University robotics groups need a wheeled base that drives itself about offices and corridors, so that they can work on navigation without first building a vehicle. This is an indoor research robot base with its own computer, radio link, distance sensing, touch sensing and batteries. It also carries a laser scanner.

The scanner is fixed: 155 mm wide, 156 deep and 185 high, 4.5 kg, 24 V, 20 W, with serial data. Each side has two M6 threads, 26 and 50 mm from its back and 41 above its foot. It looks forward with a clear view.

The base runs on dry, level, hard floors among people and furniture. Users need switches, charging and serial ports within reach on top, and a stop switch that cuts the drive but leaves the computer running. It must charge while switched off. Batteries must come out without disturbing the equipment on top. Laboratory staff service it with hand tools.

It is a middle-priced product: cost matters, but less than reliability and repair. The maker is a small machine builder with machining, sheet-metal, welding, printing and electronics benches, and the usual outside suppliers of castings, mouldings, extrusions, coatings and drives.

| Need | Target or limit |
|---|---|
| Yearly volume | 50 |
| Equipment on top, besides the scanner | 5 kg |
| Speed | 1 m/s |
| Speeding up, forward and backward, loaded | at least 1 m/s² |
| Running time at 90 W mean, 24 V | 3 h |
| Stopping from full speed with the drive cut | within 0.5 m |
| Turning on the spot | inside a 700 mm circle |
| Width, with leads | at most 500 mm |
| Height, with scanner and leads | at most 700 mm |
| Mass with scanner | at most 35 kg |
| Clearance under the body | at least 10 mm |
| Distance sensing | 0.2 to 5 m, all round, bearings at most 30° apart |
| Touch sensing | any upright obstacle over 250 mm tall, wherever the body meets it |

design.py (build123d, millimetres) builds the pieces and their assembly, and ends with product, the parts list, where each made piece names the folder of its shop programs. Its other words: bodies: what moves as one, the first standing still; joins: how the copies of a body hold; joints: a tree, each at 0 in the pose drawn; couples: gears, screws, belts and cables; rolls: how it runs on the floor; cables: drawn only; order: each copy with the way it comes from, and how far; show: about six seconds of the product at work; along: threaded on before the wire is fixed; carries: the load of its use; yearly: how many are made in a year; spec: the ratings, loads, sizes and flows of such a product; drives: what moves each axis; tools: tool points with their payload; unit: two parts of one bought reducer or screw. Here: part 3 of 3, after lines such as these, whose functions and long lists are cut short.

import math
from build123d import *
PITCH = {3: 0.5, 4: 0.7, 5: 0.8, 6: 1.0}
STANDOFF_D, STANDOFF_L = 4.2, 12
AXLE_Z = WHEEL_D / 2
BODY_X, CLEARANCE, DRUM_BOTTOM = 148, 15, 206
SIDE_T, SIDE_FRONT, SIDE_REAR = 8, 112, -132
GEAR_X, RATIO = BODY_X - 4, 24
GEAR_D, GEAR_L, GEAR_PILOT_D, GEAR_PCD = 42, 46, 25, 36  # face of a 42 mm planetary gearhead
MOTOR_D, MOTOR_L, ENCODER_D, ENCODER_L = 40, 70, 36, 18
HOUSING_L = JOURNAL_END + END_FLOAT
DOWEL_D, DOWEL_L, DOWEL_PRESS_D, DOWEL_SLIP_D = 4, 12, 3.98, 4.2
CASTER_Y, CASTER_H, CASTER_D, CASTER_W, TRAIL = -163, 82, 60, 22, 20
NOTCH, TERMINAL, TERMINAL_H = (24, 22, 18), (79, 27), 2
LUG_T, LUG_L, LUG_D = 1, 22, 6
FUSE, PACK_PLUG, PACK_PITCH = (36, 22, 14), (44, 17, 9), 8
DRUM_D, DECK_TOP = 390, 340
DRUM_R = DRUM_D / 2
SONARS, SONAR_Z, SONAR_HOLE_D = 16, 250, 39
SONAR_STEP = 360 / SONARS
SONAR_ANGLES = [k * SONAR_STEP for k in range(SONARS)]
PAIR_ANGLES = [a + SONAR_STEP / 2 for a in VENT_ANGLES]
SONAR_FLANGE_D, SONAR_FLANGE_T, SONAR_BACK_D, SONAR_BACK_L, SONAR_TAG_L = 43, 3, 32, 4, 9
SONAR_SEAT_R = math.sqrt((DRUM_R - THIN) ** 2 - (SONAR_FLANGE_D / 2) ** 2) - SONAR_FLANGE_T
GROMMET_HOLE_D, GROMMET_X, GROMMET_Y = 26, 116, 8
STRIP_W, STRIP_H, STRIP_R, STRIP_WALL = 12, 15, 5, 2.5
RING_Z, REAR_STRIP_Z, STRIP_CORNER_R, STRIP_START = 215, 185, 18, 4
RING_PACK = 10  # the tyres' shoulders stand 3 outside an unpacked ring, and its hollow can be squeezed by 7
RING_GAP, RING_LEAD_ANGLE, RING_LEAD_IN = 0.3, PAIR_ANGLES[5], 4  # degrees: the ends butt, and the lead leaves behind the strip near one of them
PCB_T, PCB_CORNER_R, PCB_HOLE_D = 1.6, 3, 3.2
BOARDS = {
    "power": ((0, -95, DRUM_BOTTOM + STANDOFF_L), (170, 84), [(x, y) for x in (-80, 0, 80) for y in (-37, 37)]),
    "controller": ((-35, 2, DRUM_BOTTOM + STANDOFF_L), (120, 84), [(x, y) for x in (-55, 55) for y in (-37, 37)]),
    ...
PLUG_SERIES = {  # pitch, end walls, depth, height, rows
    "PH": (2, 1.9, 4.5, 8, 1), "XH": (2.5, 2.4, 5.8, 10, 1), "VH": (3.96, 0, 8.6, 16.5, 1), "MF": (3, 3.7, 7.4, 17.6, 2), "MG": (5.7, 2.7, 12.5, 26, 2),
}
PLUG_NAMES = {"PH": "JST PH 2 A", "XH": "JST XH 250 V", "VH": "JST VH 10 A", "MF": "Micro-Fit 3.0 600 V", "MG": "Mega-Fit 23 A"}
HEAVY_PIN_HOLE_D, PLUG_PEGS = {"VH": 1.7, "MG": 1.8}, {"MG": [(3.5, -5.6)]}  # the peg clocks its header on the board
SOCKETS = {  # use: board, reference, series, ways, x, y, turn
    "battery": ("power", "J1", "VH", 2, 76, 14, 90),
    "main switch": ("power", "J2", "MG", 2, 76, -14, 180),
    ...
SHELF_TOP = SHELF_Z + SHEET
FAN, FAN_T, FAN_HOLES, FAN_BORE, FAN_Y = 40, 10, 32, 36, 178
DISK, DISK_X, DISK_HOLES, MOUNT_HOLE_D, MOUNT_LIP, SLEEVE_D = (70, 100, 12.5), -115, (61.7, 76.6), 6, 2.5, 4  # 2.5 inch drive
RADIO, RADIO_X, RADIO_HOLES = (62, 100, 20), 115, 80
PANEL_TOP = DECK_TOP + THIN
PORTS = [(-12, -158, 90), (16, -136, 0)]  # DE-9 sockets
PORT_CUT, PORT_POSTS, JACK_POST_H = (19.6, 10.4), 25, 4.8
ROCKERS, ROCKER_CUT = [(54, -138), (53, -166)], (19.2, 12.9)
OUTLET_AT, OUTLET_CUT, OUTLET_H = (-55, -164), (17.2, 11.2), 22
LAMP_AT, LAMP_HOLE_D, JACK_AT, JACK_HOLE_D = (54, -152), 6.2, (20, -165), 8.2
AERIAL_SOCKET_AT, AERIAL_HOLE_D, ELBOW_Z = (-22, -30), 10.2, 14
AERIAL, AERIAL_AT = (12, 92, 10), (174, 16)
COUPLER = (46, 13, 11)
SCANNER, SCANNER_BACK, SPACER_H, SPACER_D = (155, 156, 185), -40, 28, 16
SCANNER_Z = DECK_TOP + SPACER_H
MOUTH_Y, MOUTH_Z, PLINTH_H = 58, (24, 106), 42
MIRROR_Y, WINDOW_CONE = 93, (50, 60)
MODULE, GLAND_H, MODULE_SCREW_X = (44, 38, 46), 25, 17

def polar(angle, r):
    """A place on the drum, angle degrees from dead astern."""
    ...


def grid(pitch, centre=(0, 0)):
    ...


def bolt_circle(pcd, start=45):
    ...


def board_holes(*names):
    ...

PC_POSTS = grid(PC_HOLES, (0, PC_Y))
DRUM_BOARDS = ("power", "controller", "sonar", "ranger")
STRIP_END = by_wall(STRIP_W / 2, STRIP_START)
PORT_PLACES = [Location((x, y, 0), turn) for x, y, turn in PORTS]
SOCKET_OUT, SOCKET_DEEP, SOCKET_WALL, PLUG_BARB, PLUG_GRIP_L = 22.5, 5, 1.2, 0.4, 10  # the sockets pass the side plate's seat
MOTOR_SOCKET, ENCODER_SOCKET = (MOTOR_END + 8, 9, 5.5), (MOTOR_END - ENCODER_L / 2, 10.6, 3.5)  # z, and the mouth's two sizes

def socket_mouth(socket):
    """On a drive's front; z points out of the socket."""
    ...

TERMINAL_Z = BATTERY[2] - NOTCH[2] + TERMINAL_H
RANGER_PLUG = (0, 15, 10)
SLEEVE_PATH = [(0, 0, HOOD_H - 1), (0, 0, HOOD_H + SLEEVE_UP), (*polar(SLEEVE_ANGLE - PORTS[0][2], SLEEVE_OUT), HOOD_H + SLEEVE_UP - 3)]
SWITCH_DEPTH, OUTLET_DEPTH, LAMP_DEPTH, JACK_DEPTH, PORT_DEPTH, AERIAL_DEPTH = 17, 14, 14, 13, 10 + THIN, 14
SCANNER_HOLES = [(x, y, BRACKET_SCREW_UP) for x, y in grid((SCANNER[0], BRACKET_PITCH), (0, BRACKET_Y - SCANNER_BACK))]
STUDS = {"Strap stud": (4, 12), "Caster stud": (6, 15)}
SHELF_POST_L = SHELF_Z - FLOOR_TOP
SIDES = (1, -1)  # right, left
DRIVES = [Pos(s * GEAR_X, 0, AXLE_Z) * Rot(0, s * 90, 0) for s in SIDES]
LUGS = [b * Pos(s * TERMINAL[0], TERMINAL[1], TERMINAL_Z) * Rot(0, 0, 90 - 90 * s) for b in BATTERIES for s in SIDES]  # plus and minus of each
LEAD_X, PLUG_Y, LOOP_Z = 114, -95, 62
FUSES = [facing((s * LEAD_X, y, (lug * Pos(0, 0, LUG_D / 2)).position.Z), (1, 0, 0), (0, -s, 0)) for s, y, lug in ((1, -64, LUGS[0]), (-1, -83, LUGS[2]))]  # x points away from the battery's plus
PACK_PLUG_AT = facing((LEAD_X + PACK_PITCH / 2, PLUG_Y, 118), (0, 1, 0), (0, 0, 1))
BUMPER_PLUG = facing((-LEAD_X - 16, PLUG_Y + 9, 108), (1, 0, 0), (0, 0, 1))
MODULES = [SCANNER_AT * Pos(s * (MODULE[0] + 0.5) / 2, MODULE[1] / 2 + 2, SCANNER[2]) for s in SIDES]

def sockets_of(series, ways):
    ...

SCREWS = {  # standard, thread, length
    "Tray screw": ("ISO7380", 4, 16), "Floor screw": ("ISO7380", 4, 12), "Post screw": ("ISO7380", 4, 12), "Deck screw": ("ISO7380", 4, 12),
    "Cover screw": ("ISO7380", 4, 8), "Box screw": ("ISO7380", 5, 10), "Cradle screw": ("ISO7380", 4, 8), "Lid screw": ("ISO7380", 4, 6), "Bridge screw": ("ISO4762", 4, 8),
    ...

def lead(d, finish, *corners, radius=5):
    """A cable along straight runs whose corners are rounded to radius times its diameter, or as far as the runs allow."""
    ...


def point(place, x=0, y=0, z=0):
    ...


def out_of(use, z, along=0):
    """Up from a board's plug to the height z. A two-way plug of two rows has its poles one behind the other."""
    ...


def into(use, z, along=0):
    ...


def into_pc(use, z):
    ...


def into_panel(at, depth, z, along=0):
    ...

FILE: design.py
def to_panel(use, at, depth, along, across, high=298, low=258):
    """Up, down and up again: the slack lets the deck lift about 90, to reach the plugs."""
    start, end = out_of(use, high, along), into_panel(at, depth, low, across)
    middle = ((start[0].X + end[0][0]) / 2, (start[0].Y + end[0][1]) / 2)
    return *start, (*middle, high), (*middle, low), *end


def riser(side, dx, dy, low, high):
    """Up through one of the floor's grommets."""
    return [(side * GROMMET_X + dx, GROMMET_Y + dy, z) for z in (low, high)]


def from_lug(k, x):
    """Out of a battery's lug, to the distance x from the middle."""
    lug = point(LUGS[k], LUG_L, 0, LUG_D / 2)
    return lug, Vector(math.copysign(x, lug.X), lug.Y, lug.Z)


def pack_loop(pole, x, *rise):
    """From the pack plug's lower half down, forward, and up to the floor's grommet."""
    mouth, z = PACK_POLES[-1, pole], LOOP_Z - 2.5 * pole
    return mouth, (mouth.X, PLUG_Y, z), (x, -40, z), (x, -40, 194), *riser(1, *rise)


def rear_strip_leads(s):
    """Out of the ribbon's left end, through the gap at the side plate's corner, and in a loop to its plug; from there to the controller."""
    x, y = STRIP_END
    low, high = (point(BUMPER_PLUG, end * COUPLER[0] / 2, -1.5 * s) for end in (-1, 1))
    gap, z = SIDE_REAR + 3 - 1.1 * s, DRUM_BOTTOM - 4 + 1.1 * s
    return [lead(2, BLUE, (-x, y, REAR_STRIP_Z + 1.5 * s), (-x - 2, y + 6, REAR_STRIP_Z + 1.5 * s), (-x - 2, gap, z), (low.X, gap, z), (low.X, gap, LOOP_Z - 1.5 * s), (low.X, low.Y, LOOP_Z - 1.5 * s), low, radius=4),
            lead(2, BLUE, high, (high.X, high.Y, 194 - 1.5 * s), *riser(-1, 4, -4 + 1.2 * s, 194 - 1.5 * s, 243 - 1.5 * s), *into("rear strip", 243 - 1.5 * s, 1.25 * s), radius=4)]


def from_drive(k, socket, reach):
    mouth = DRIVES[k] * socket_mouth(socket)
    return point(mouth, z=PLUG_GRIP_L), point(mouth, z=reach - SOCKET_OUT)


LOOM_R, LOOM_END, LOOM_Z, LOOM_PITCH = 164, 140, 243.5, 2.1


def sonar_lead(k):
    """Each transducer's coaxial lead runs round the wall, in its own layer, to the sonar board in front."""
    side, turns = (1, k) if k < SONARS / 2 else (-1, SONARS - k)
    pair = turns if side > 0 else turns - 1
    angle, z = turns * SONAR_STEP, LOOM_Z + LOOM_PITCH * pair
    start = [(*polar(side * angle, r), SONAR_Z) for r in (SONAR_SEAT_R - SONAR_TAG_L, LOOM_R)]
    loom = [(*polar(side * n * SONAR_STEP, LOOM_R), z) for n in range(turns + 1, int(LOOM_END / SONAR_STEP))]
    return lead(2, "black rubber", *start, *loom, *into("right sonars" if side > 0 else "left sonars", z, side * PLUG_SERIES["MF"][0] * (pair - 3.5)))


RED, BLACK, GREY, BLUE = "#8c2a28 plastic", "black plastic", "#b9bab4 plastic", "#3c5fa8 plastic"
FUSE_IN, FUSE_OUT = ([point(place, s * FUSE[0] / 2) for place in FUSES] for s in (-1, 1))
PACK_POLES = {(end, pole): point(PACK_PLUG_AT, end * PACK_PLUG[0] / 2, -pole * PACK_PITCH / 2) for end in (1, -1) for pole in (1, -1)}  # upper or lower end; plus or minus
GLANDS = [point(m, z=GLAND_H) for m in MODULES]
SLEEVE_KNEE, SLEEVE_END = (point(Pos(0, 0, PANEL_TOP) * PORT_PLACES[0], *p) for p in SLEEVE_PATH[1:])
OUTLET_TOP = Vector(*OUTLET_AT, PANEL_TOP + OUTLET_H)
RADIO_BACK = (-RADIO[1] / 2, SHELF_TOP + RADIO[2] / 2)
UP = Vector(0, 0, 1)

# Rails
#   24 V       two 12 V 18 Ah batteries in series, a 10 A blade fuse at each one's plus > keyed pack plug > power board J1 > main switch (J2); 1.25 mm2, plugs of 10 A or more
#   24 V drive F1 7.5 A > relay K1 > J4 > motor board J1, 8 A for a second. On the controller's start pulse K2 charges the rail through 22 ohms, before K1 closes
#   24 V coils 24 V drive > F5 0.5 A > stop switch (J3) > the coils of K1 and, by J4, of the two brake relays. K1 holds itself: after a stop it stays out until a new start pulse
#   24 V scan  F3 2 A > converter U4, 3 A, which keeps the charging voltage off the scanner > J8 > deck outlet > scanner, 0.85 A
#   24 V logic F2 3 A > converters U1 to U3, 1.3 A
#   5 V PC     converter U1, 5 A > J5 > PC and its disk, 3 A and 3.6 while the disk starts
#   5 V logic  converter U2, 3 A > J6 > controller, encoders, sonar board and ranging module, 0.5 A
#   12 V       converter U3, 3 A > J5 (PC and fan) and J7 (radio), 0.6 A
#   charge     outside three-stage charger, 4 A, 29.4 V and 28 V float > inlet > J9 > F4 5 A > diodes > the batteries' side of the main switch; while it is in, K1 is held out
# Loads and inputs
#   each motor: one LMD18200 bridge (3 A steady) at motor board J2, J3. Comparators chop it at 4 A forward and 2.4 A backward, which is braking from forward travel
#   stopped, switched off or without the controller's run line, each motor lies on 4.7 ohms: 2.4 A and about 0.45 m from 1 m/s without drag; no holding brakes
#   each encoder: a counter at controller J2, J3; battery, drive rail and stop switch: controller J1
#   bumper ring (5 zones): controller J5; rear bumper (3 zones): J6; fan: the PC's fan header; scanner data: PC, by the deck's serial socket
#   sixteen transducers: sonar board J3, J4; their cases are earthed, and a 600 V relay each passes the 400 V burst
# A lead that runs alone between two sockets has as many cores as they have ways
CABLES = [
    # Battery circuit
    lead(3, RED, *from_lug(0, LEAD_X), FUSE_IN[0]),
    lead(3, RED, FUSE_OUT[0], (LEAD_X, PLUG_Y, FUSE_OUT[0].Z), PACK_POLES[1, 1]),
    lead(3, RED, *from_lug(2, LEAD_X), FUSE_IN[1]),
    lead(3, BLACK, FUSE_OUT[1], (-LEAD_X, -52, FUSE_OUT[1].Z), (-LEAD_X, -52, FUSE_IN[0].Z), *from_lug(1, LEAD_X)[::-1]),
    lead(3, BLACK, *from_lug(3, LEAD_X + PACK_PITCH), (LEAD_X + PACK_PITCH, PLUG_Y, FUSE_IN[1].Z), PACK_POLES[1, -1]),
    lead(3, RED, *pack_loop(1, 133, 5, 2, 194, 254), *into("battery", 254, -2)),
    lead(3, BLACK, *pack_loop(-1, 127, 0, -5.5, 194, 250), *into("battery", 250, 2)),
    # Deck panel
    *[lead(2.7, RED, *to_panel("main switch", ROCKERS[0], SWITCH_DEPTH, 2.85 * s, -2 * s)) for s in SIDES],
    *[lead(1.6, RED, *to_panel("stop switch", ROCKERS[1], SWITCH_DEPTH, 1.5 * s, 2 * s)) for s in SIDES],
    *[lead(1.4, colour, *to_panel("lamp", LAMP_AT, LAMP_DEPTH, s, 1.25 * s)) for s, colour in zip(SIDES, (BLACK, RED))],
    *[lead(2.2, colour, *to_panel("charge", JACK_AT, JACK_DEPTH, 2 * s, 2 * s)) for s, colour in zip(SIDES, (BLACK, RED))],
    *[lead(2, colour, *to_panel("outlet", OUTLET_AT, OUTLET_DEPTH, 2 * s, 2 * s)) for s, colour in zip(SIDES, (BLACK, RED))],
    # Drives
    lead(5, RED, *out_of("motor feed", 256), *riser(1, -3.5, 3.5, 256, 150), *into("drive supply", 150)),
    *[lead(4, RED, *from_drive(k, MOTOR_SOCKET, 60), (s * 64, 66, 90), *into(use, 76)) for k, s, use in ((0, 1, "right motor"), (1, -1, "left motor"))],
    lead(3.5, GREY, *from_drive(0, ENCODER_SOCKET, 56), (10, 56, 165), *riser(-1, 4, 4, 165, 250), *into("right encoder", 250)),
    lead(3.5, GREY, *from_drive(1, ENCODER_SOCKET, 48), (-28, 48, 156), *riser(-1, -4, -4, 156, 250), *into("left encoder", 250)),
    lead(4.5, GREY, *out_of("drive in", 66), (-112, 36, 135), *riser(-1, -4, 4, 165, 256), *into("drive out", 256)),
    # Bumpers
    lead(3, BLACK, *[(*polar(RING_LEAD_ANGLE, r), RING_Z) for r in (DRUM_R + RING_PACK + STRIP_WALL, 150)], (-110, 46, 226), (-70, 50, 240), *into("ring", 242)),
    *[cable for s in SIDES for cable in rear_strip_leads(s)],
    # Logic
    lead(4, RED, *out_of("logic supply", 246), *into("logic in", 246)),
    lead(3, GREY, *out_of("sonar link", 246), *into("sonar in", 246)),
    lead(3.5, GREY, *out_of("ranging", 250), point(Pos(BOARDS["ranger"][0]), *RANGER_PLUG[:2], 32), point(Pos(BOARDS["ranger"][0]), *RANGER_PLUG[:2], PCB_T + RANGER_PLUG[2])),
    *[sonar_lead(k) for k in range(SONARS)],
    # PC, disk, radio and fan
    lead(5, RED, *out_of("pc supply", 306), *into_pc("supply", 306)),
    lead(3, GREY, *out_of("pc link", 250), (36, -106, 250), (36, -106, 306), *into_pc("base", 306)),
    lead(4, GREY, *into_pc("scanner", 316)[::-1], (-62, -46, 316), (-92, -84, 316), *into_panel(PORTS[0], PORT_DEPTH, 314)),
    lead(4, GREY, *into_pc("console", 316)[::-1], (56, -32, 316), (92, -64, 316), *into_panel(PORTS[1], PORT_DEPTH, 314)),
    lead(1, GREY, *into_pc("disk", 298)[::-1], (-90, 0, 298), (-90, 0, SHELF_TOP + MOUNT_LIP + DISK[2]), radius=8),
    *[lead(1.2, colour, *[Vector(p) + Vector(s, s, 0) for p in into_pc("fan", 305)[::-1]], (-32 + s, 150 + s, 305), (-32 + s, FAN_Y + FAN_T / 2 - s, 305), (-FAN / 2, FAN_Y + FAN_T / 2 - s, 305))
      for s, colour in zip(SIDES, (BLACK, RED))],
    lead(3, BLUE, *into_pc("radio", 304)[::-1], (95, -80, 304), (95, -80, RADIO_BACK[1]), (95, *RADIO_BACK)),

    lead(3, RED, *out_of("radio supply", 250), (-50, -115, 256), (45, -113, 256), (72, -98, 256), (108, -105, 256), (125, -85, RADIO_BACK[1]), (125, *RADIO_BACK)),
    lead(3, BLACK, (RADIO_X, 20, SHELF_TOP + RADIO[2]), (RADIO_X, 20, 310), (20, 50, 310), (*AERIAL_SOCKET_AT, 310), (*AERIAL_SOCKET_AT, DECK_TOP - AERIAL_DEPTH)),
    # On the deck: the aerial's looped lead, the scanner's data cable and its supply
    lead(4, GREY, (AERIAL_SOCKET_AT[0] + 18, AERIAL_SOCKET_AT[1], DECK_TOP + ELBOW_Z), (14, -30, 354), (36, -46, 356), (82, -44, 354), (136, -44, 343), (156, 26, 343), (154, 24, 403), (148, -46, 403),
         (152, -54, 343), (144, -86, 343), (AERIAL_AT[0], -80, 343), (AERIAL_AT[0], AERIAL_AT[1] - AERIAL[1] / 2, DECK_TOP + AERIAL[2] / 2), radius=9),
    lead(4.5, BLUE, SLEEVE_END, SLEEVE_END + (SLEEVE_END - SLEEVE_KNEE) * 1.6, (-46, -66, 470), (-38, -56, 597), GLANDS[1] + UP * 19, GLANDS[1], radius=20),
    lead(2.5, RED, OUTLET_TOP, OUTLET_TOP + UP * 12, (-50, -146, 430), (-20, -92, 500), (-2, -56, 590), GLANDS[0] + UP * 14, GLANDS[0], radius=20),
]


# ================================================================ Product

def copies(piece, *numbers):
    return [f"{piece}-{n}" for n in numbers]


def span(piece, last, first=1):
    return copies(piece, *range(first, last + 1))


def made(piece, material, finish):
    return {piece: {"folder": piece.lower().replace(" ", "_"), "material": material, "finish": finish}}


def tapped(d, holes, depth, way=(0, 0, -1)):
    return [{"male": False, "d": d, "pitch": PITCH[d], "from": list(at), "to": list(Vector(at) + Vector(way) * depth)} for at in holes]


def bought(name, finish, grams, material="ABS", **more):
    return {"bought": name, "finish": finish, "grams": grams, "material": material, **more}


def plug_copy(use):
    series, ways = SOCKETS[use][2:4]
    return f"Plug {series}{ways}-{sockets_of(series, ways).index(use) + 1}"


def put(names, way=None, travel=40, **more):
    step = {"put": [names] if isinstance(names, str) else list(names), **more}
    return step if way is None else {**step, "from": [round(v, 4) for v in way], "travel": travel}


def group(name, way, travel, *steps):
    return [{"group": name, "steps": list(steps)}, put("@" + name, way, travel)]


ABOVE, BELOW, AHEAD, BEHIND = (0, 0, 1), (0, 0, -1), (0, 1, 0), (0, -1, 0)


def cartridge_steps(n):
    """The hub is pressed in against a tube on the inboard inner ring. The leads are plugged on afterwards, through the open front."""
    out, inward, four = (SIDES[n - 1], 0, 0), (-SIDES[n - 1], 0, 0), range(4 * n - 3, 4 * n + 1)
    bearing = lambda k: [f"Bearing inner ring-{k}", f"Bearing outer ring-{k}"]
    gearmotor = [f"{piece}-{n}" for piece in ("Gearhead", "Gearhead output", "Motor stator", "Motor rotor", "Encoder")]
    return [
        put(f"Dowel-{n}", out),
        *group(f"cartridge {n}", out, 160,
               put(f"Bearing housing-{n}"), put(bearing(2 * n - 1), out), put(f"Bearing spacer-{n}", out), put(bearing(2 * n), out),
               put(f"Bearing retainer-{n}", out), put(span("Bearing screw", 2 * n, 2 * n - 1), out), put(f"Hub-{n}", out), put(f"Circlip-{n}", inward),
               *group(f"gearmotor {n}", inward, 40, put(gearmotor), put(f"Key-{n}", point(Rot(0, SIDES[n - 1] * 90, 0), 1), 10)),
               put(copies("Gearhead screw", *four), out, 60)),
        put(copies("Cartridge screw", *four), out), put([f"Motor plug-{n}", f"Encoder plug-{n}"], AHEAD),
    ]


def sonar_steps(n):
    """Two transducers are stuck to their retainer on the bench, and go in with it."""
    pair = (2 * n - 1, 2 * n)
    sticking = [put(f"{piece}-{k}", (*polar(SONAR_ANGLES[k - 1], 1), 0), 15) for k in pair for piece in ("Sonar tape", "Transducer")]
    return [*group(f"sonar pair {n}", (*polar(PAIR_ANGLES[n - 1], -1), 0), 14, put(f"Sonar retainer-{n}"), *sticking), put(copies("Retainer screw", *pair), ABOVE, 140)]


def bumper_steps(strip, ribbon, way, travel):
    """The ribbon is drawn in on the bench, while the strip is still straight."""
    return group(strip.lower(), way, travel, put(f"{strip}-1"), put(f"{ribbon}-1", in_place="threaded"))


def terminal_steps(n, way):
    return [put(span(piece, 2 * n, 2 * n - 1), way) for piece in ("Ring terminal", "Terminal washer", "Terminal screw", "Terminal boot")]


def wheel_steps(n):
    out = (SIDES[n - 1], 0, 0)
    return [*group(f"wheel {n}", out, 50, put(f"Wheel disc-{n}"), put(f"Tyre-{n}", in_place="poured")), put(span("Wheel screw", 4 * n, 4 * n - 3), out), put(f"Hub cap-{n}", out)]


def board_steps(name, travel, *more):
    return group(name + " board", ABOVE, travel, put(f"{name.capitalize()} board-1"), put([plug_copy(use) for use in SOCKETS if SOCKETS[use][0] == name], ABOVE, 20), *more)


ALU, BAR, STEEL = "aluminium 5052-H32", "aluminium 6061-T6", "steel DC01"
PAINT, ANODISED, BUMPER = "#17181a paint", "#1b1c1e anodised aluminium", "#c8402f rubber"
GEARMOTOR = "24 V 50 W brushed servomotor, 0.06 N m/A and 1.2 ohms, with 24:1 planetary gearbox and 500-line encoder"
CASTER = "swivel castor 60 x 22, polyurethane, plate 60 x 60, 50 kg"
LASER = "laser scanner LMS 200, 24 V 20 W, with its mirror motor"
ON_TRAY, ON_FLOOR = len(board_holes("motor")), len(board_holes("motor", *DRUM_BOARDS))  # the last standoff of each
TRAY_STANDOFFS, FLOOR_STANDOFFS, SHELF_STANDOFFS = span("Standoff", ON_TRAY), span("Standoff", ON_FLOOR, ON_TRAY + 1), span("Standoff", ON_FLOOR + len(PC_POSTS), ON_FLOOR + 1)
BRIGHT_SCREWS = ("Box screw", "Bracket bolt", "Scanner screw", "Terminal screw", "Plug screw")

product = {
    "name": "Super Scout II research mobile robot base with laser scanner",
    "yearly": 50,
    "pieces": {
        **made("Tray", ALU, PAINT), **made("Runner", BAR, "aluminium"), **made("Side plate", BAR, ANODISED), **made("Front cover", ALU, PAINT), **made("Battery cradle", ALU, "aluminium"),
        **made("Rear box", STEEL, PAINT), **made("Box lid", STEEL, PAINT), **made("Caster bridge", STEEL, PAINT),
        **made("Front strap", ALU, "aluminium"), **made("Rear strap", ALU, "aluminium"), **made("Battery pad", "foam", "dark grey foam"),
        **made("Battery stop", ALU, "aluminium"), **made("Battery buffer", "foam", "dark grey foam"), **made("Strap pad", "foam", "dark grey foam"),
        **made("Bearing housing", BAR, "aluminium"), **made("Bearing spacer", BAR, "aluminium"), **made("Bearing retainer", ALU, "aluminium"),
        **made("Hub", "steel C45", "blackened steel"), **made("Wheel disc", BAR, ANODISED), **made("Tyre", "rubber NR", "black rubber"),
        **made("Drum floor", ALU, PAINT), **made("Drum wall", ALU, PAINT), **made("Post", BAR, "aluminium"), **made("Sonar retainer", ALU, "aluminium"),
        **made("Ring packing", "rubber CR", "black rubber"), **made("Bumper ring", "rubber CR", BUMPER), **made("Rear bumper", "rubber CR", BUMPER), **made("Shelf", ALU, "aluminium"), **made("Heat sink", BAR, "aluminium"),
        **made("Deck", ALU, PAINT), **made("Connector panel", ALU, PAINT),
        **made("Scanner bracket", BAR, "aluminium"), **made("Scanner spacer", BAR, "aluminium"),
        **{name: piece for board in ("Power", "Controller", "Sonar", "Motor") for name, piece in made(board + " board", "FR4", "green plastic").items()},
        **made("Sonar tape", "foam", "dark grey foam"),
        "Gearhead": bought(GEARMOTOR, "steel", 270, "steel C45", threads=tapped(3, [(x, y, 0) for x, y in bolt_circle(GEAR_PCD)], 9)),
        "Gearhead output": bought(GEARMOTOR, "steel", 100, "alloy steel 42CrMo4"),
        "Motor stator": bought(GEARMOTOR, "zinc steel", 270, "steel DC01"),
        "Motor rotor": bought(GEARMOTOR, "copper", 170, "steel C45"),
        "Encoder": bought(GEARMOTOR, BLACK, 25),
        "Motor plug": bought("keyed two-pole latching plug, 8 A", "white plastic", 2, "PA6"), "Encoder plug": bought("keyed four-pole latching plug", "white plastic", 1, "PA6"),
        "Key": bought("parallel key DIN 6885 A 2 x 2 x 18", "steel", 0.6, "steel C45"),
        "Bearing inner ring": {"bought": "BEARING 6902"}, "Bearing outer ring": {"bought": "BEARING 6902"},
        "Circlip": bought("circlip DIN 471 15 x 1", "blackened steel", 0.7, "spring steel", flexible=True),
        "Dowel": {"bought": f"ISO2338 {DOWEL_D}x{DOWEL_L}"},
        "Hub cap": bought("ribbed hole plug 12", BLACK, 0.5, "LDPE"),
        "Caster plate": bought(CASTER, "zinc steel", 120, "steel DC01"), "Caster fork": bought(CASTER, "zinc steel", 110, "steel DC01"),
        "Caster wheel": bought(CASTER, "dark grey rubber", 60, "PA6"),
        "Battery": bought("sealed lead-acid battery 12 V 18 Ah", "dark grey plastic", 6000, threads=tapped(5, [(s * TERMINAL[0], TERMINAL[1], TERMINAL_Z) for s in SIDES], 9)),
        "Ring terminal": bought("crimp ring terminal M5, 1.5 mm2", "tin", 2, "copper"), "Terminal washer": {"bought": "DIN137 M5"},
        "Terminal boot": bought("insulating boot for M5 battery terminals", "black rubber", 2, "rubber"),
        "Battery plug": bought("keyed two-pole wire-to-wire power connector pair, 15 A", "red plastic", 10, "PC"),
        "Bumper plug": bought("four-pole wire-to-wire connector pair", "white plastic", 5, "PA6"),
        "Fuse holder": bought("in-line blade fuse holder with 10 A fuse", BLACK, 20, "PA6"),
        "Transducer": bought("electrostatic ultrasonic transducer 50 kHz, 43 mm", "#8f7c42 brass", 8, "brass C260"),
        "Ring ribbon": bought("ribbon switch 8 x 5, 5 zones, 1320 long", "dark grey plastic", 73, "TPE"),
        "Rear ribbon": bought("ribbon switch 8 x 5, 3 zones, 510 long", "dark grey plastic", 30, "TPE"),
        "Ranging module": bought("sonar ranging module 6500, 5 V", "green plastic", 20, "FR4"),
        "Bridge chip": bought("H-bridge LMD18200T, 55 V 3 A", BLACK, 6, "copper"),
        **{f"Plug {series}{ways}": bought(f"{PLUG_NAMES[series]} header and keyed plug, {ways} ways", "white plastic", ways * (1 if series in HEAVY_PIN_HOLE_D else 0.3), "PA6") for series, ways in sorted({s[2:4] for s in SOCKETS.values()})},
        "PC": bought("EBX single-board PC, 233 MHz, 5 V 13 W, with cooler", "green plastic", 450, "FR4"),
        "Disk": bought("hard disk 2.5 inch, 5 V 2 W", "aluminium", 140, "aluminium A380", threads=tapped(3, [(x, y, 0) for x, y in grid(DISK_HOLES)], 4.5, ABOVE)),
        "Radio": bought("radio modem 2.4 GHz, 12 V 4 W", "grey plastic", 180, threads=tapped(3, [(0, s * RADIO_HOLES / 2, 0) for s in SIDES], 8, ABOVE)),
        "Fan": bought("fan 40 x 10, 12 V 1 W", BLACK, 17, "PBT-GF30"), "Fan nut": {"bought": "ISO10511 M3"},
        "Grommet": bought("rubber grommet 26 x 20 x 3", "black rubber", 3, "rubber"), "Disk mount": bought("rubber grommet 6 x 4 x 2", "blue rubber", 0.4, "rubber"),
        "Mount sleeve": bought("flanged grommet sleeve 4 x 3.1 x 7", "brass", 0.45, "brass C260"),
        "Wall grommet": bought("flanged rubber cable bush 6 x 3.5", "black rubber", 0.3, "rubber"),
        "Serial socket": bought("DE-9 panel socket", "tin", 7, "steel DC01", threads=tapped(3, [(s * PORT_POSTS / 2, 0, 0) for s in SIDES], 5)),
        "Jack post": bought("D-sub jack post M3", "nickel", 1, "brass C360", threads=[{"male": True, "d": 3, "pitch": PITCH[3], "from": [0, 0, 0], "to": [0, 0, -6]}, *tapped(3, [(0, 0, JACK_POST_H)], 4)]),
        "Serial plug": bought("DE-9 plug with hood", "#b4b6b0 plastic", 18),
        "Main switch": bought("snap-in rocker switch 21 x 15, 24 V 16 A", "white plastic", 5, "PA6"), "Stop switch": bought("snap-in rocker switch 21 x 15, 24 V 6 A", "white plastic", 5, "PA6"),
        "Lamp": bought("snap-in LED indicator 24 V", "red plastic", 1, "PC"),
        "Outlet": bought("snap-in two-pole power socket and keyed plug, 5 A", "white plastic", 8, "PA6"),
        "Charge inlet": {"bought": "JACK 5.5x2.1"}, "Inlet nut": {"bought": "ISO4035 M8x1"},
        "Aerial socket": bought("coaxial bulkhead socket with elbow plug", "nickel", 25, "brass C360", threads=[{"male": True, "d": 10, "pitch": 0.75, "from": [0, 0, 0], "to": [0, 0, -10]}]),
        "Aerial nut": {"bought": "ISO4035 M10x0.75"},
        "Aerial": bought("self-adhesive bar aerial 2.4 GHz", "white plastic", 15),
        "Scanner": bought(LASER, "#4f8cc4 paint", 4000, "aluminium A380", threads=[t for at in SCANNER_HOLES for t in tapped(6, [at], 10, (-math.copysign(1, at[0]), 0, 0))]),
        "Scanner window": bought(LASER, "#15161c plastic", 90, "PC"), "Scanner mirror": bought(LASER, "chrome", 210, BAR), "Scanner plug": bought(LASER, BLACK, 100),
        "Box nut": {"bought": "CLINCH M4"}, "Deck nut": {"bought": "CLINCH M6"}, "Tray nut": {"bought": "CLINCH M4"}, "Floor nut": {"bought": "CLINCH M4"},
        **{name: {"bought": f"STUD M{d}x{length}"} for name, (d, length) in STUDS.items()}, "Strap nut": {"bought": "ISO10511 M4"}, "Caster nut": {"bought": "ISO7040 M6"},
        "Standoff": {"bought": f"STANDOFF M3x{STANDOFF_L}"},
        "Shelf post": bought(f"hexagon standoff M4 x {SHELF_POST_L}", "aluminium", 7, BAR, threads=tapped(4, [(0, 0, SHELF_POST_L)], 10) + tapped(4, [(0, 0, 0)], 10, ABOVE)),
        **{name: {"bought": f"{standard} M{d}x{length}", "finish": "zinc steel" if name in BRIGHT_SCREWS else "blackened steel"} for name, (standard, d, length) in SCREWS.items()},
    },
    "bodies": {
        "base": ["Tray-1"],
        **{f"{side} wheel": [*[f"{piece}-{n}" for piece in ("Gearhead output", "Key", "Hub", "Hub cap", "Circlip", "Bearing spacer", "Wheel disc", "Tyre")],
                             *span("Bearing inner ring", 2 * n, 2 * n - 1), *span("Wheel screw", 4 * n, 4 * n - 3)] for n, side in ((1, "right"), (2, "left"))},
        "right rotor": ["Motor rotor-1"], "left rotor": ["Motor rotor-2"],
        "caster fork": ["Caster fork-1"], "caster wheel": ["Caster wheel-1"], "mirror": ["Scanner mirror-1"],
    },
    "joins": [
        *[[f"Bearing inner ring-{k}", f"Hub-{(k + 1) // 2}", "press"] for k in range(1, 5)],
        *[join for n in (1, 2) for join in ([f"Tyre-{n}", f"Wheel disc-{n}", "overmould"], [f"Dowel-{n}", f"Side plate-{n}", "press"], [f"Hub cap-{n}", f"Hub-{n}", "press"])],
        *[[f"{plug}-{n}", f"{socket}-{n}", "snap"] for plug, socket in (("Motor plug", "Motor stator"), ("Encoder plug", "Encoder")) for n in (1, 2)],
        ["Drum wall-1", "Drum floor-1", "weld"],  # TIG, from below, in stitches of 25 between the tabs
        *[[nut, sheet, "press"] for sheet, nuts in (("Rear box-1", span("Box nut", 14)), ("Caster bridge-1", span("Caster stud", 4)), ("Battery cradle-1", span("Strap stud", 2)),
                                                    ("Deck-1", span("Deck nut", 4)), ("Tray-1", TRAY_STANDOFFS + span("Tray nut", 2)),
                                                    ("Drum floor-1", FLOOR_STANDOFFS + span("Floor nut", 2)), ("Shelf-1", SHELF_STANDOFFS)) for nut in nuts],
        *[[f"Terminal boot-{k}", f"Terminal screw-{k}", "press"] for k in range(1, 5)], ["Wall grommet-1", "Drum wall-1", "press"],
        *[[f"Sonar tape-{k}", face, "glue"] for k in range(1, SONARS + 1) for face in (f"Transducer-{k}", f"Sonar retainer-{(k + 1) // 2}")],
        *[[f"Battery pad-{k + 1}", seat, "glue"] for k, seat in enumerate(("Battery cradle-1", "Battery cradle-1", "Caster bridge-1", "Caster bridge-1"))],
        ["Strap pad-1", "Front strap-1", "glue"], ["Strap pad-2", "Rear strap-1", "glue"],
        ["Battery buffer-1", "Battery-1", "glue"], ["Battery buffer-2", "Rear box-1", "glue"],
        ["Ring packing-1", "Drum wall-1", "glue"], ["Bumper ring-1", "Ring packing-1", "glue"], ["Rear bumper-1", "Rear box-1", "glue"], ["Aerial-1", "Deck-1", "glue"],
        ["Ring ribbon-1", "Bumper ring-1", "glue"], ["Rear ribbon-1", "Rear bumper-1", "glue"],  # by the adhesive that seals the strips' ends
        *[[plug_copy(use), f"{SOCKETS[use][0].capitalize()} board-1", "solder"] for use in SOCKETS],
        *[[chip, "Motor board-1", "solder"] for chip in span("Bridge chip", 2)],
        *[[fitting, "Connector panel-1", "snap"] for fitting in ("Main switch-1", "Stop switch-1", "Lamp-1", "Outlet-1")],
    ],
    "joints": [
        *[{"name": f"{side} {part}", "type": "hinge", "on": "base", "moves": f"{side} {part}", "at": [s * x, 0, AXLE_Z], "axis": [-1, 0, 0]}
          for part, x in (("wheel", GEAR_X + HOUSING_L / 2), ("rotor", GEAR_X - GEAR_L - MOTOR_L / 2)) for s, side in zip(SIDES, ("right", "left"))],
        {"name": "caster swivel", "type": "hinge", "on": "base", "moves": "caster fork", "at": [0, CASTER_Y, CASTER_H - 12], "axis": [0, 0, 1]},
        {"name": "caster wheel", "type": "hinge", "on": "caster fork", "moves": "caster wheel", "at": [0, CASTER_Y - TRAIL, CASTER_D / 2], "axis": [-1, 0, 0]},
        {"name": "scanner mirror", "type": "hinge", "on": "base", "moves": "mirror", "at": [0, SCANNER_BACK + MIRROR_Y, SCANNER_Z + MOUTH_Z[0] - 8], "axis": [0, 0, 1]},
    ],
    "couples": [{"follows": f"{side} rotor", "drive": f"{side} wheel", "ratio": RATIO, "between": [f"Motor rotor-{n}", f"Gearhead output-{n}"], "unit": True} for n, side in ((1, "right"), (2, "left"))],
    # 0.06 N m/A x 24 x 0.81: 2.3 N m at a steady 2 A, 4.6 at the 4 A limit; 573 deg/s is 1 m/s and takes 22 V at 4 A
    # In braking the gears' losses help, and the 2.4 A limit gives 4.3 N m: 2.2 m/s2 with 5 kg on the deck, when the caster would lift at 2.6
    "drives": [*[{"joint": f"{side} wheel", "by": [f"Motor stator-{n}", f"Motor rotor-{n}"], "rated": 2.3, "peak": 4.6, "speed": 573, "brake": False} for n, side in ((1, "right"), (2, "left"))],
               {"joint": "scanner mirror", "by": ["Scanner-1", "Scanner mirror-1"], "rated": 0.02, "peak": 0.05, "speed": 27000, "brake": False}],
    "rolls": {"along": [0, 1, 0], "wheels": [["right wheel", "Tyre-1"], ["left wheel", "Tyre-2"], ["caster wheel", "Caster wheel-1"]]},
    "tools": [{"on": "Deck-1", "at": [0, 0, DECK_TOP], "payload_kg": 5}],
    "carries": [{"on": ["Deck-1"], "newtons": 49}],
    "cables": CABLES,
    "order": [
        # Lower body
        put("Tray-1"), put(TRAY_STANDOFFS + span("Tray nut", 2), BELOW),
        put("Heat sink-1", ABOVE), put(span("Sink screw", 2), BELOW),
        *board_steps("motor", 60, put(span("Bridge chip", 2), ABOVE)), put(span("Board screw", ON_TRAY), ABOVE), put(span("Chip screw", 2), BEHIND, 15),
        put(span("Side plate", 2), ABOVE), put(span("Runner", 2), BELOW), put(span("Tray screw", 6), BELOW),
        put("Battery stop-1", ABOVE, 200), put(span("Stop screw", 2), ABOVE),
        # Drum: floor and wall are welded and coated first
        *group("drum", ABOVE, 40,
               put("Drum floor-1"), put("Drum wall-1", ABOVE), put(FLOOR_STANDOFFS, BELOW), put(span("Grommet", 2) + span("Floor nut", 2), ABOVE, 140),
               put("Battery stop-2", BELOW), put(copies("Stop screw", 3, 4), BELOW),
               put(span("Post", 8) + span("Shelf post", 4), ABOVE, 140), put(span("Post screw", 8) + span("Shelf screw", 4), BELOW),
               put("Wall grommet-1", (*polar(RING_LEAD_ANGLE, -1), 0), 10), *[step for n in range(1, SONARS // 2 + 1) for step in sonar_steps(n)],
               put("Ring packing-1", BELOW), *bumper_steps("Bumper ring", "Ring ribbon", BELOW, 40)),
        put(span("Floor screw", 8), ABOVE),
        # All leads are plugged into these boards before the shelf covers them; those for drives and drawer hang down through the grommets
        *board_steps("power", 140), *board_steps("controller", 140), *board_steps("sonar", 140), put("Ranging module-1", ABOVE, 140), put(span("Board screw", ON_FLOOR, ON_TRAY + 1), ABOVE),
        *group("shelf", ABOVE, 90,
               put("Shelf-1"), put(SHELF_STANDOFFS, BELOW), put(span("Disk mount", 4), ABOVE), put(span("Mount sleeve", 4), BELOW),
               put("Fan-1", AHEAD), put(span("Fan screw", 4), AHEAD), put(span("Fan nut", 4), BEHIND),
               put(["PC-1", "Disk-1", "Radio-1"], ABOVE, 70), put(span("PC screw", 4), ABOVE), put(span("Disk screw", 4) + span("Radio screw", 2), BELOW)),
        put(span("Shelf screw", 8, 5), ABOVE),
        # The drives go in, and come out, with drum and shelf in place
        *cartridge_steps(1), *cartridge_steps(2),
        # The drawer is built, and its batteries are changed, on the bench; it slides on the tray up to the battery stops
        *group("drawer", BEHIND, 200,
               put("Rear box-1"), put(span("Box nut", 10), BELOW, 15), put(span("Box nut", 14, 11), ABOVE, 15),
               *group("bridge", ABOVE, 200, put("Caster bridge-1"), put(span("Caster stud", 4) + copies("Battery pad", 3, 4), ABOVE),
                      put(["Caster plate-1", "Caster fork-1", "Caster wheel-1"], BELOW, 60), put(span("Caster nut", 4), BELOW, 12)),
               put(span("Bridge screw", 4), ABOVE),
               *group("cradle", BELOW, 60, put("Battery cradle-1"), put(span("Strap stud", 2), BELOW), put(span("Battery pad", 2), ABOVE)), put(span("Cradle screw", 4), BELOW),
               put("Battery buffer-2", AHEAD, 170), put("Battery-2", ABOVE, 100),
               *group("rear strap", ABOVE, 150, put("Rear strap-1"), put("Strap pad-2", BELOW)), put(span("Rear strap screw", 2), ABOVE), *terminal_steps(2, AHEAD),
               put("Box lid-1", ABOVE), put(span("Lid screw", 4), ABOVE), *bumper_steps("Rear bumper", "Rear ribbon", BEHIND, 150),
               *group("battery", ABOVE, 180, put("Battery-1"), put("Battery buffer-1", BEHIND)),
               *group("front strap", ABOVE, 200, put("Front strap-1"), put("Strap pad-1", BELOW)), put(span("Strap nut", 2), ABOVE), *terminal_steps(1, ABOVE),
               put(["Battery plug-1", "Bumper plug-1"], AHEAD, 90), put(span("Fuse holder", 2), ABOVE, 60)),
        put(copies("Box screw", 1, 2), (1, 0, 0)), put(copies("Box screw", 3, 4), (-1, 0, 0)),
        put("Front cover-1", AHEAD), put(copies("Cover screw", 1, 2), (1, 0, 0)), put(copies("Cover screw", 3, 4), (-1, 0, 0)),
        *wheel_steps(1), *wheel_steps(2),
        # Deck and scanner
        *group("deck", ABOVE, 40,
               put("Deck-1"), put(span("Deck nut", 4), BELOW), put("Aerial socket-1", ABOVE), put("Aerial nut-1", BELOW),
               *group("panel", ABOVE, 30, put("Connector panel-1"), put(span("Serial socket", 2), BELOW), put(span("Jack post", 4), ABOVE),
                      put("Charge inlet-1", ABOVE), put("Inlet nut-1", BELOW), put(["Main switch-1", "Stop switch-1", "Lamp-1", "Outlet-1"], ABOVE)),
               put(span("Panel screw", 4), ABOVE)),
        put(span("Deck screw", 8), ABOVE), put("Aerial-1", ABOVE), put(span("Scanner spacer", 4), ABOVE),
        *group("scanner", ABOVE, 40, put(["Scanner-1", "Scanner window-1", "Scanner mirror-1", *span("Scanner plug", 2)]),
               put("Scanner bracket-1", (1, 0, 0)), put("Scanner bracket-2", (-1, 0, 0)), put(copies("Scanner screw", 3, 4), (1, 0, 0)), put(copies("Scanner screw", 1, 2), (-1, 0, 0))),
        put(span("Bracket bolt", 4), ABOVE, 50), put("Serial plug-1", ABOVE), put(span("Plug screw", 2), ABOVE, 50),
    ],
    "show": [
        {"move": {"roll": 700, "scanner mirror": 720}, "seconds": 2},
        {"move": {"roll": 620, "scanner mirror": 1080, "caster swivel": 180}, "seconds": 1},
        {"move": {"roll": 400, "scanner mirror": 1440}, "seconds": 1},
        {"move": {"roll": 480, "scanner mirror": 1800, "caster swivel": 360}, "seconds": 0.8},
        {"move": {"roll": 900, "scanner mirror": 2160}, "seconds": 1.2},
    ],
    "spec": {"grams": 30000, "size": [2 * (DRUM_R + RING_PACK + STRIP_W), None, 578], "volts": 24, "watts": 90, "run_hours": 3},
}
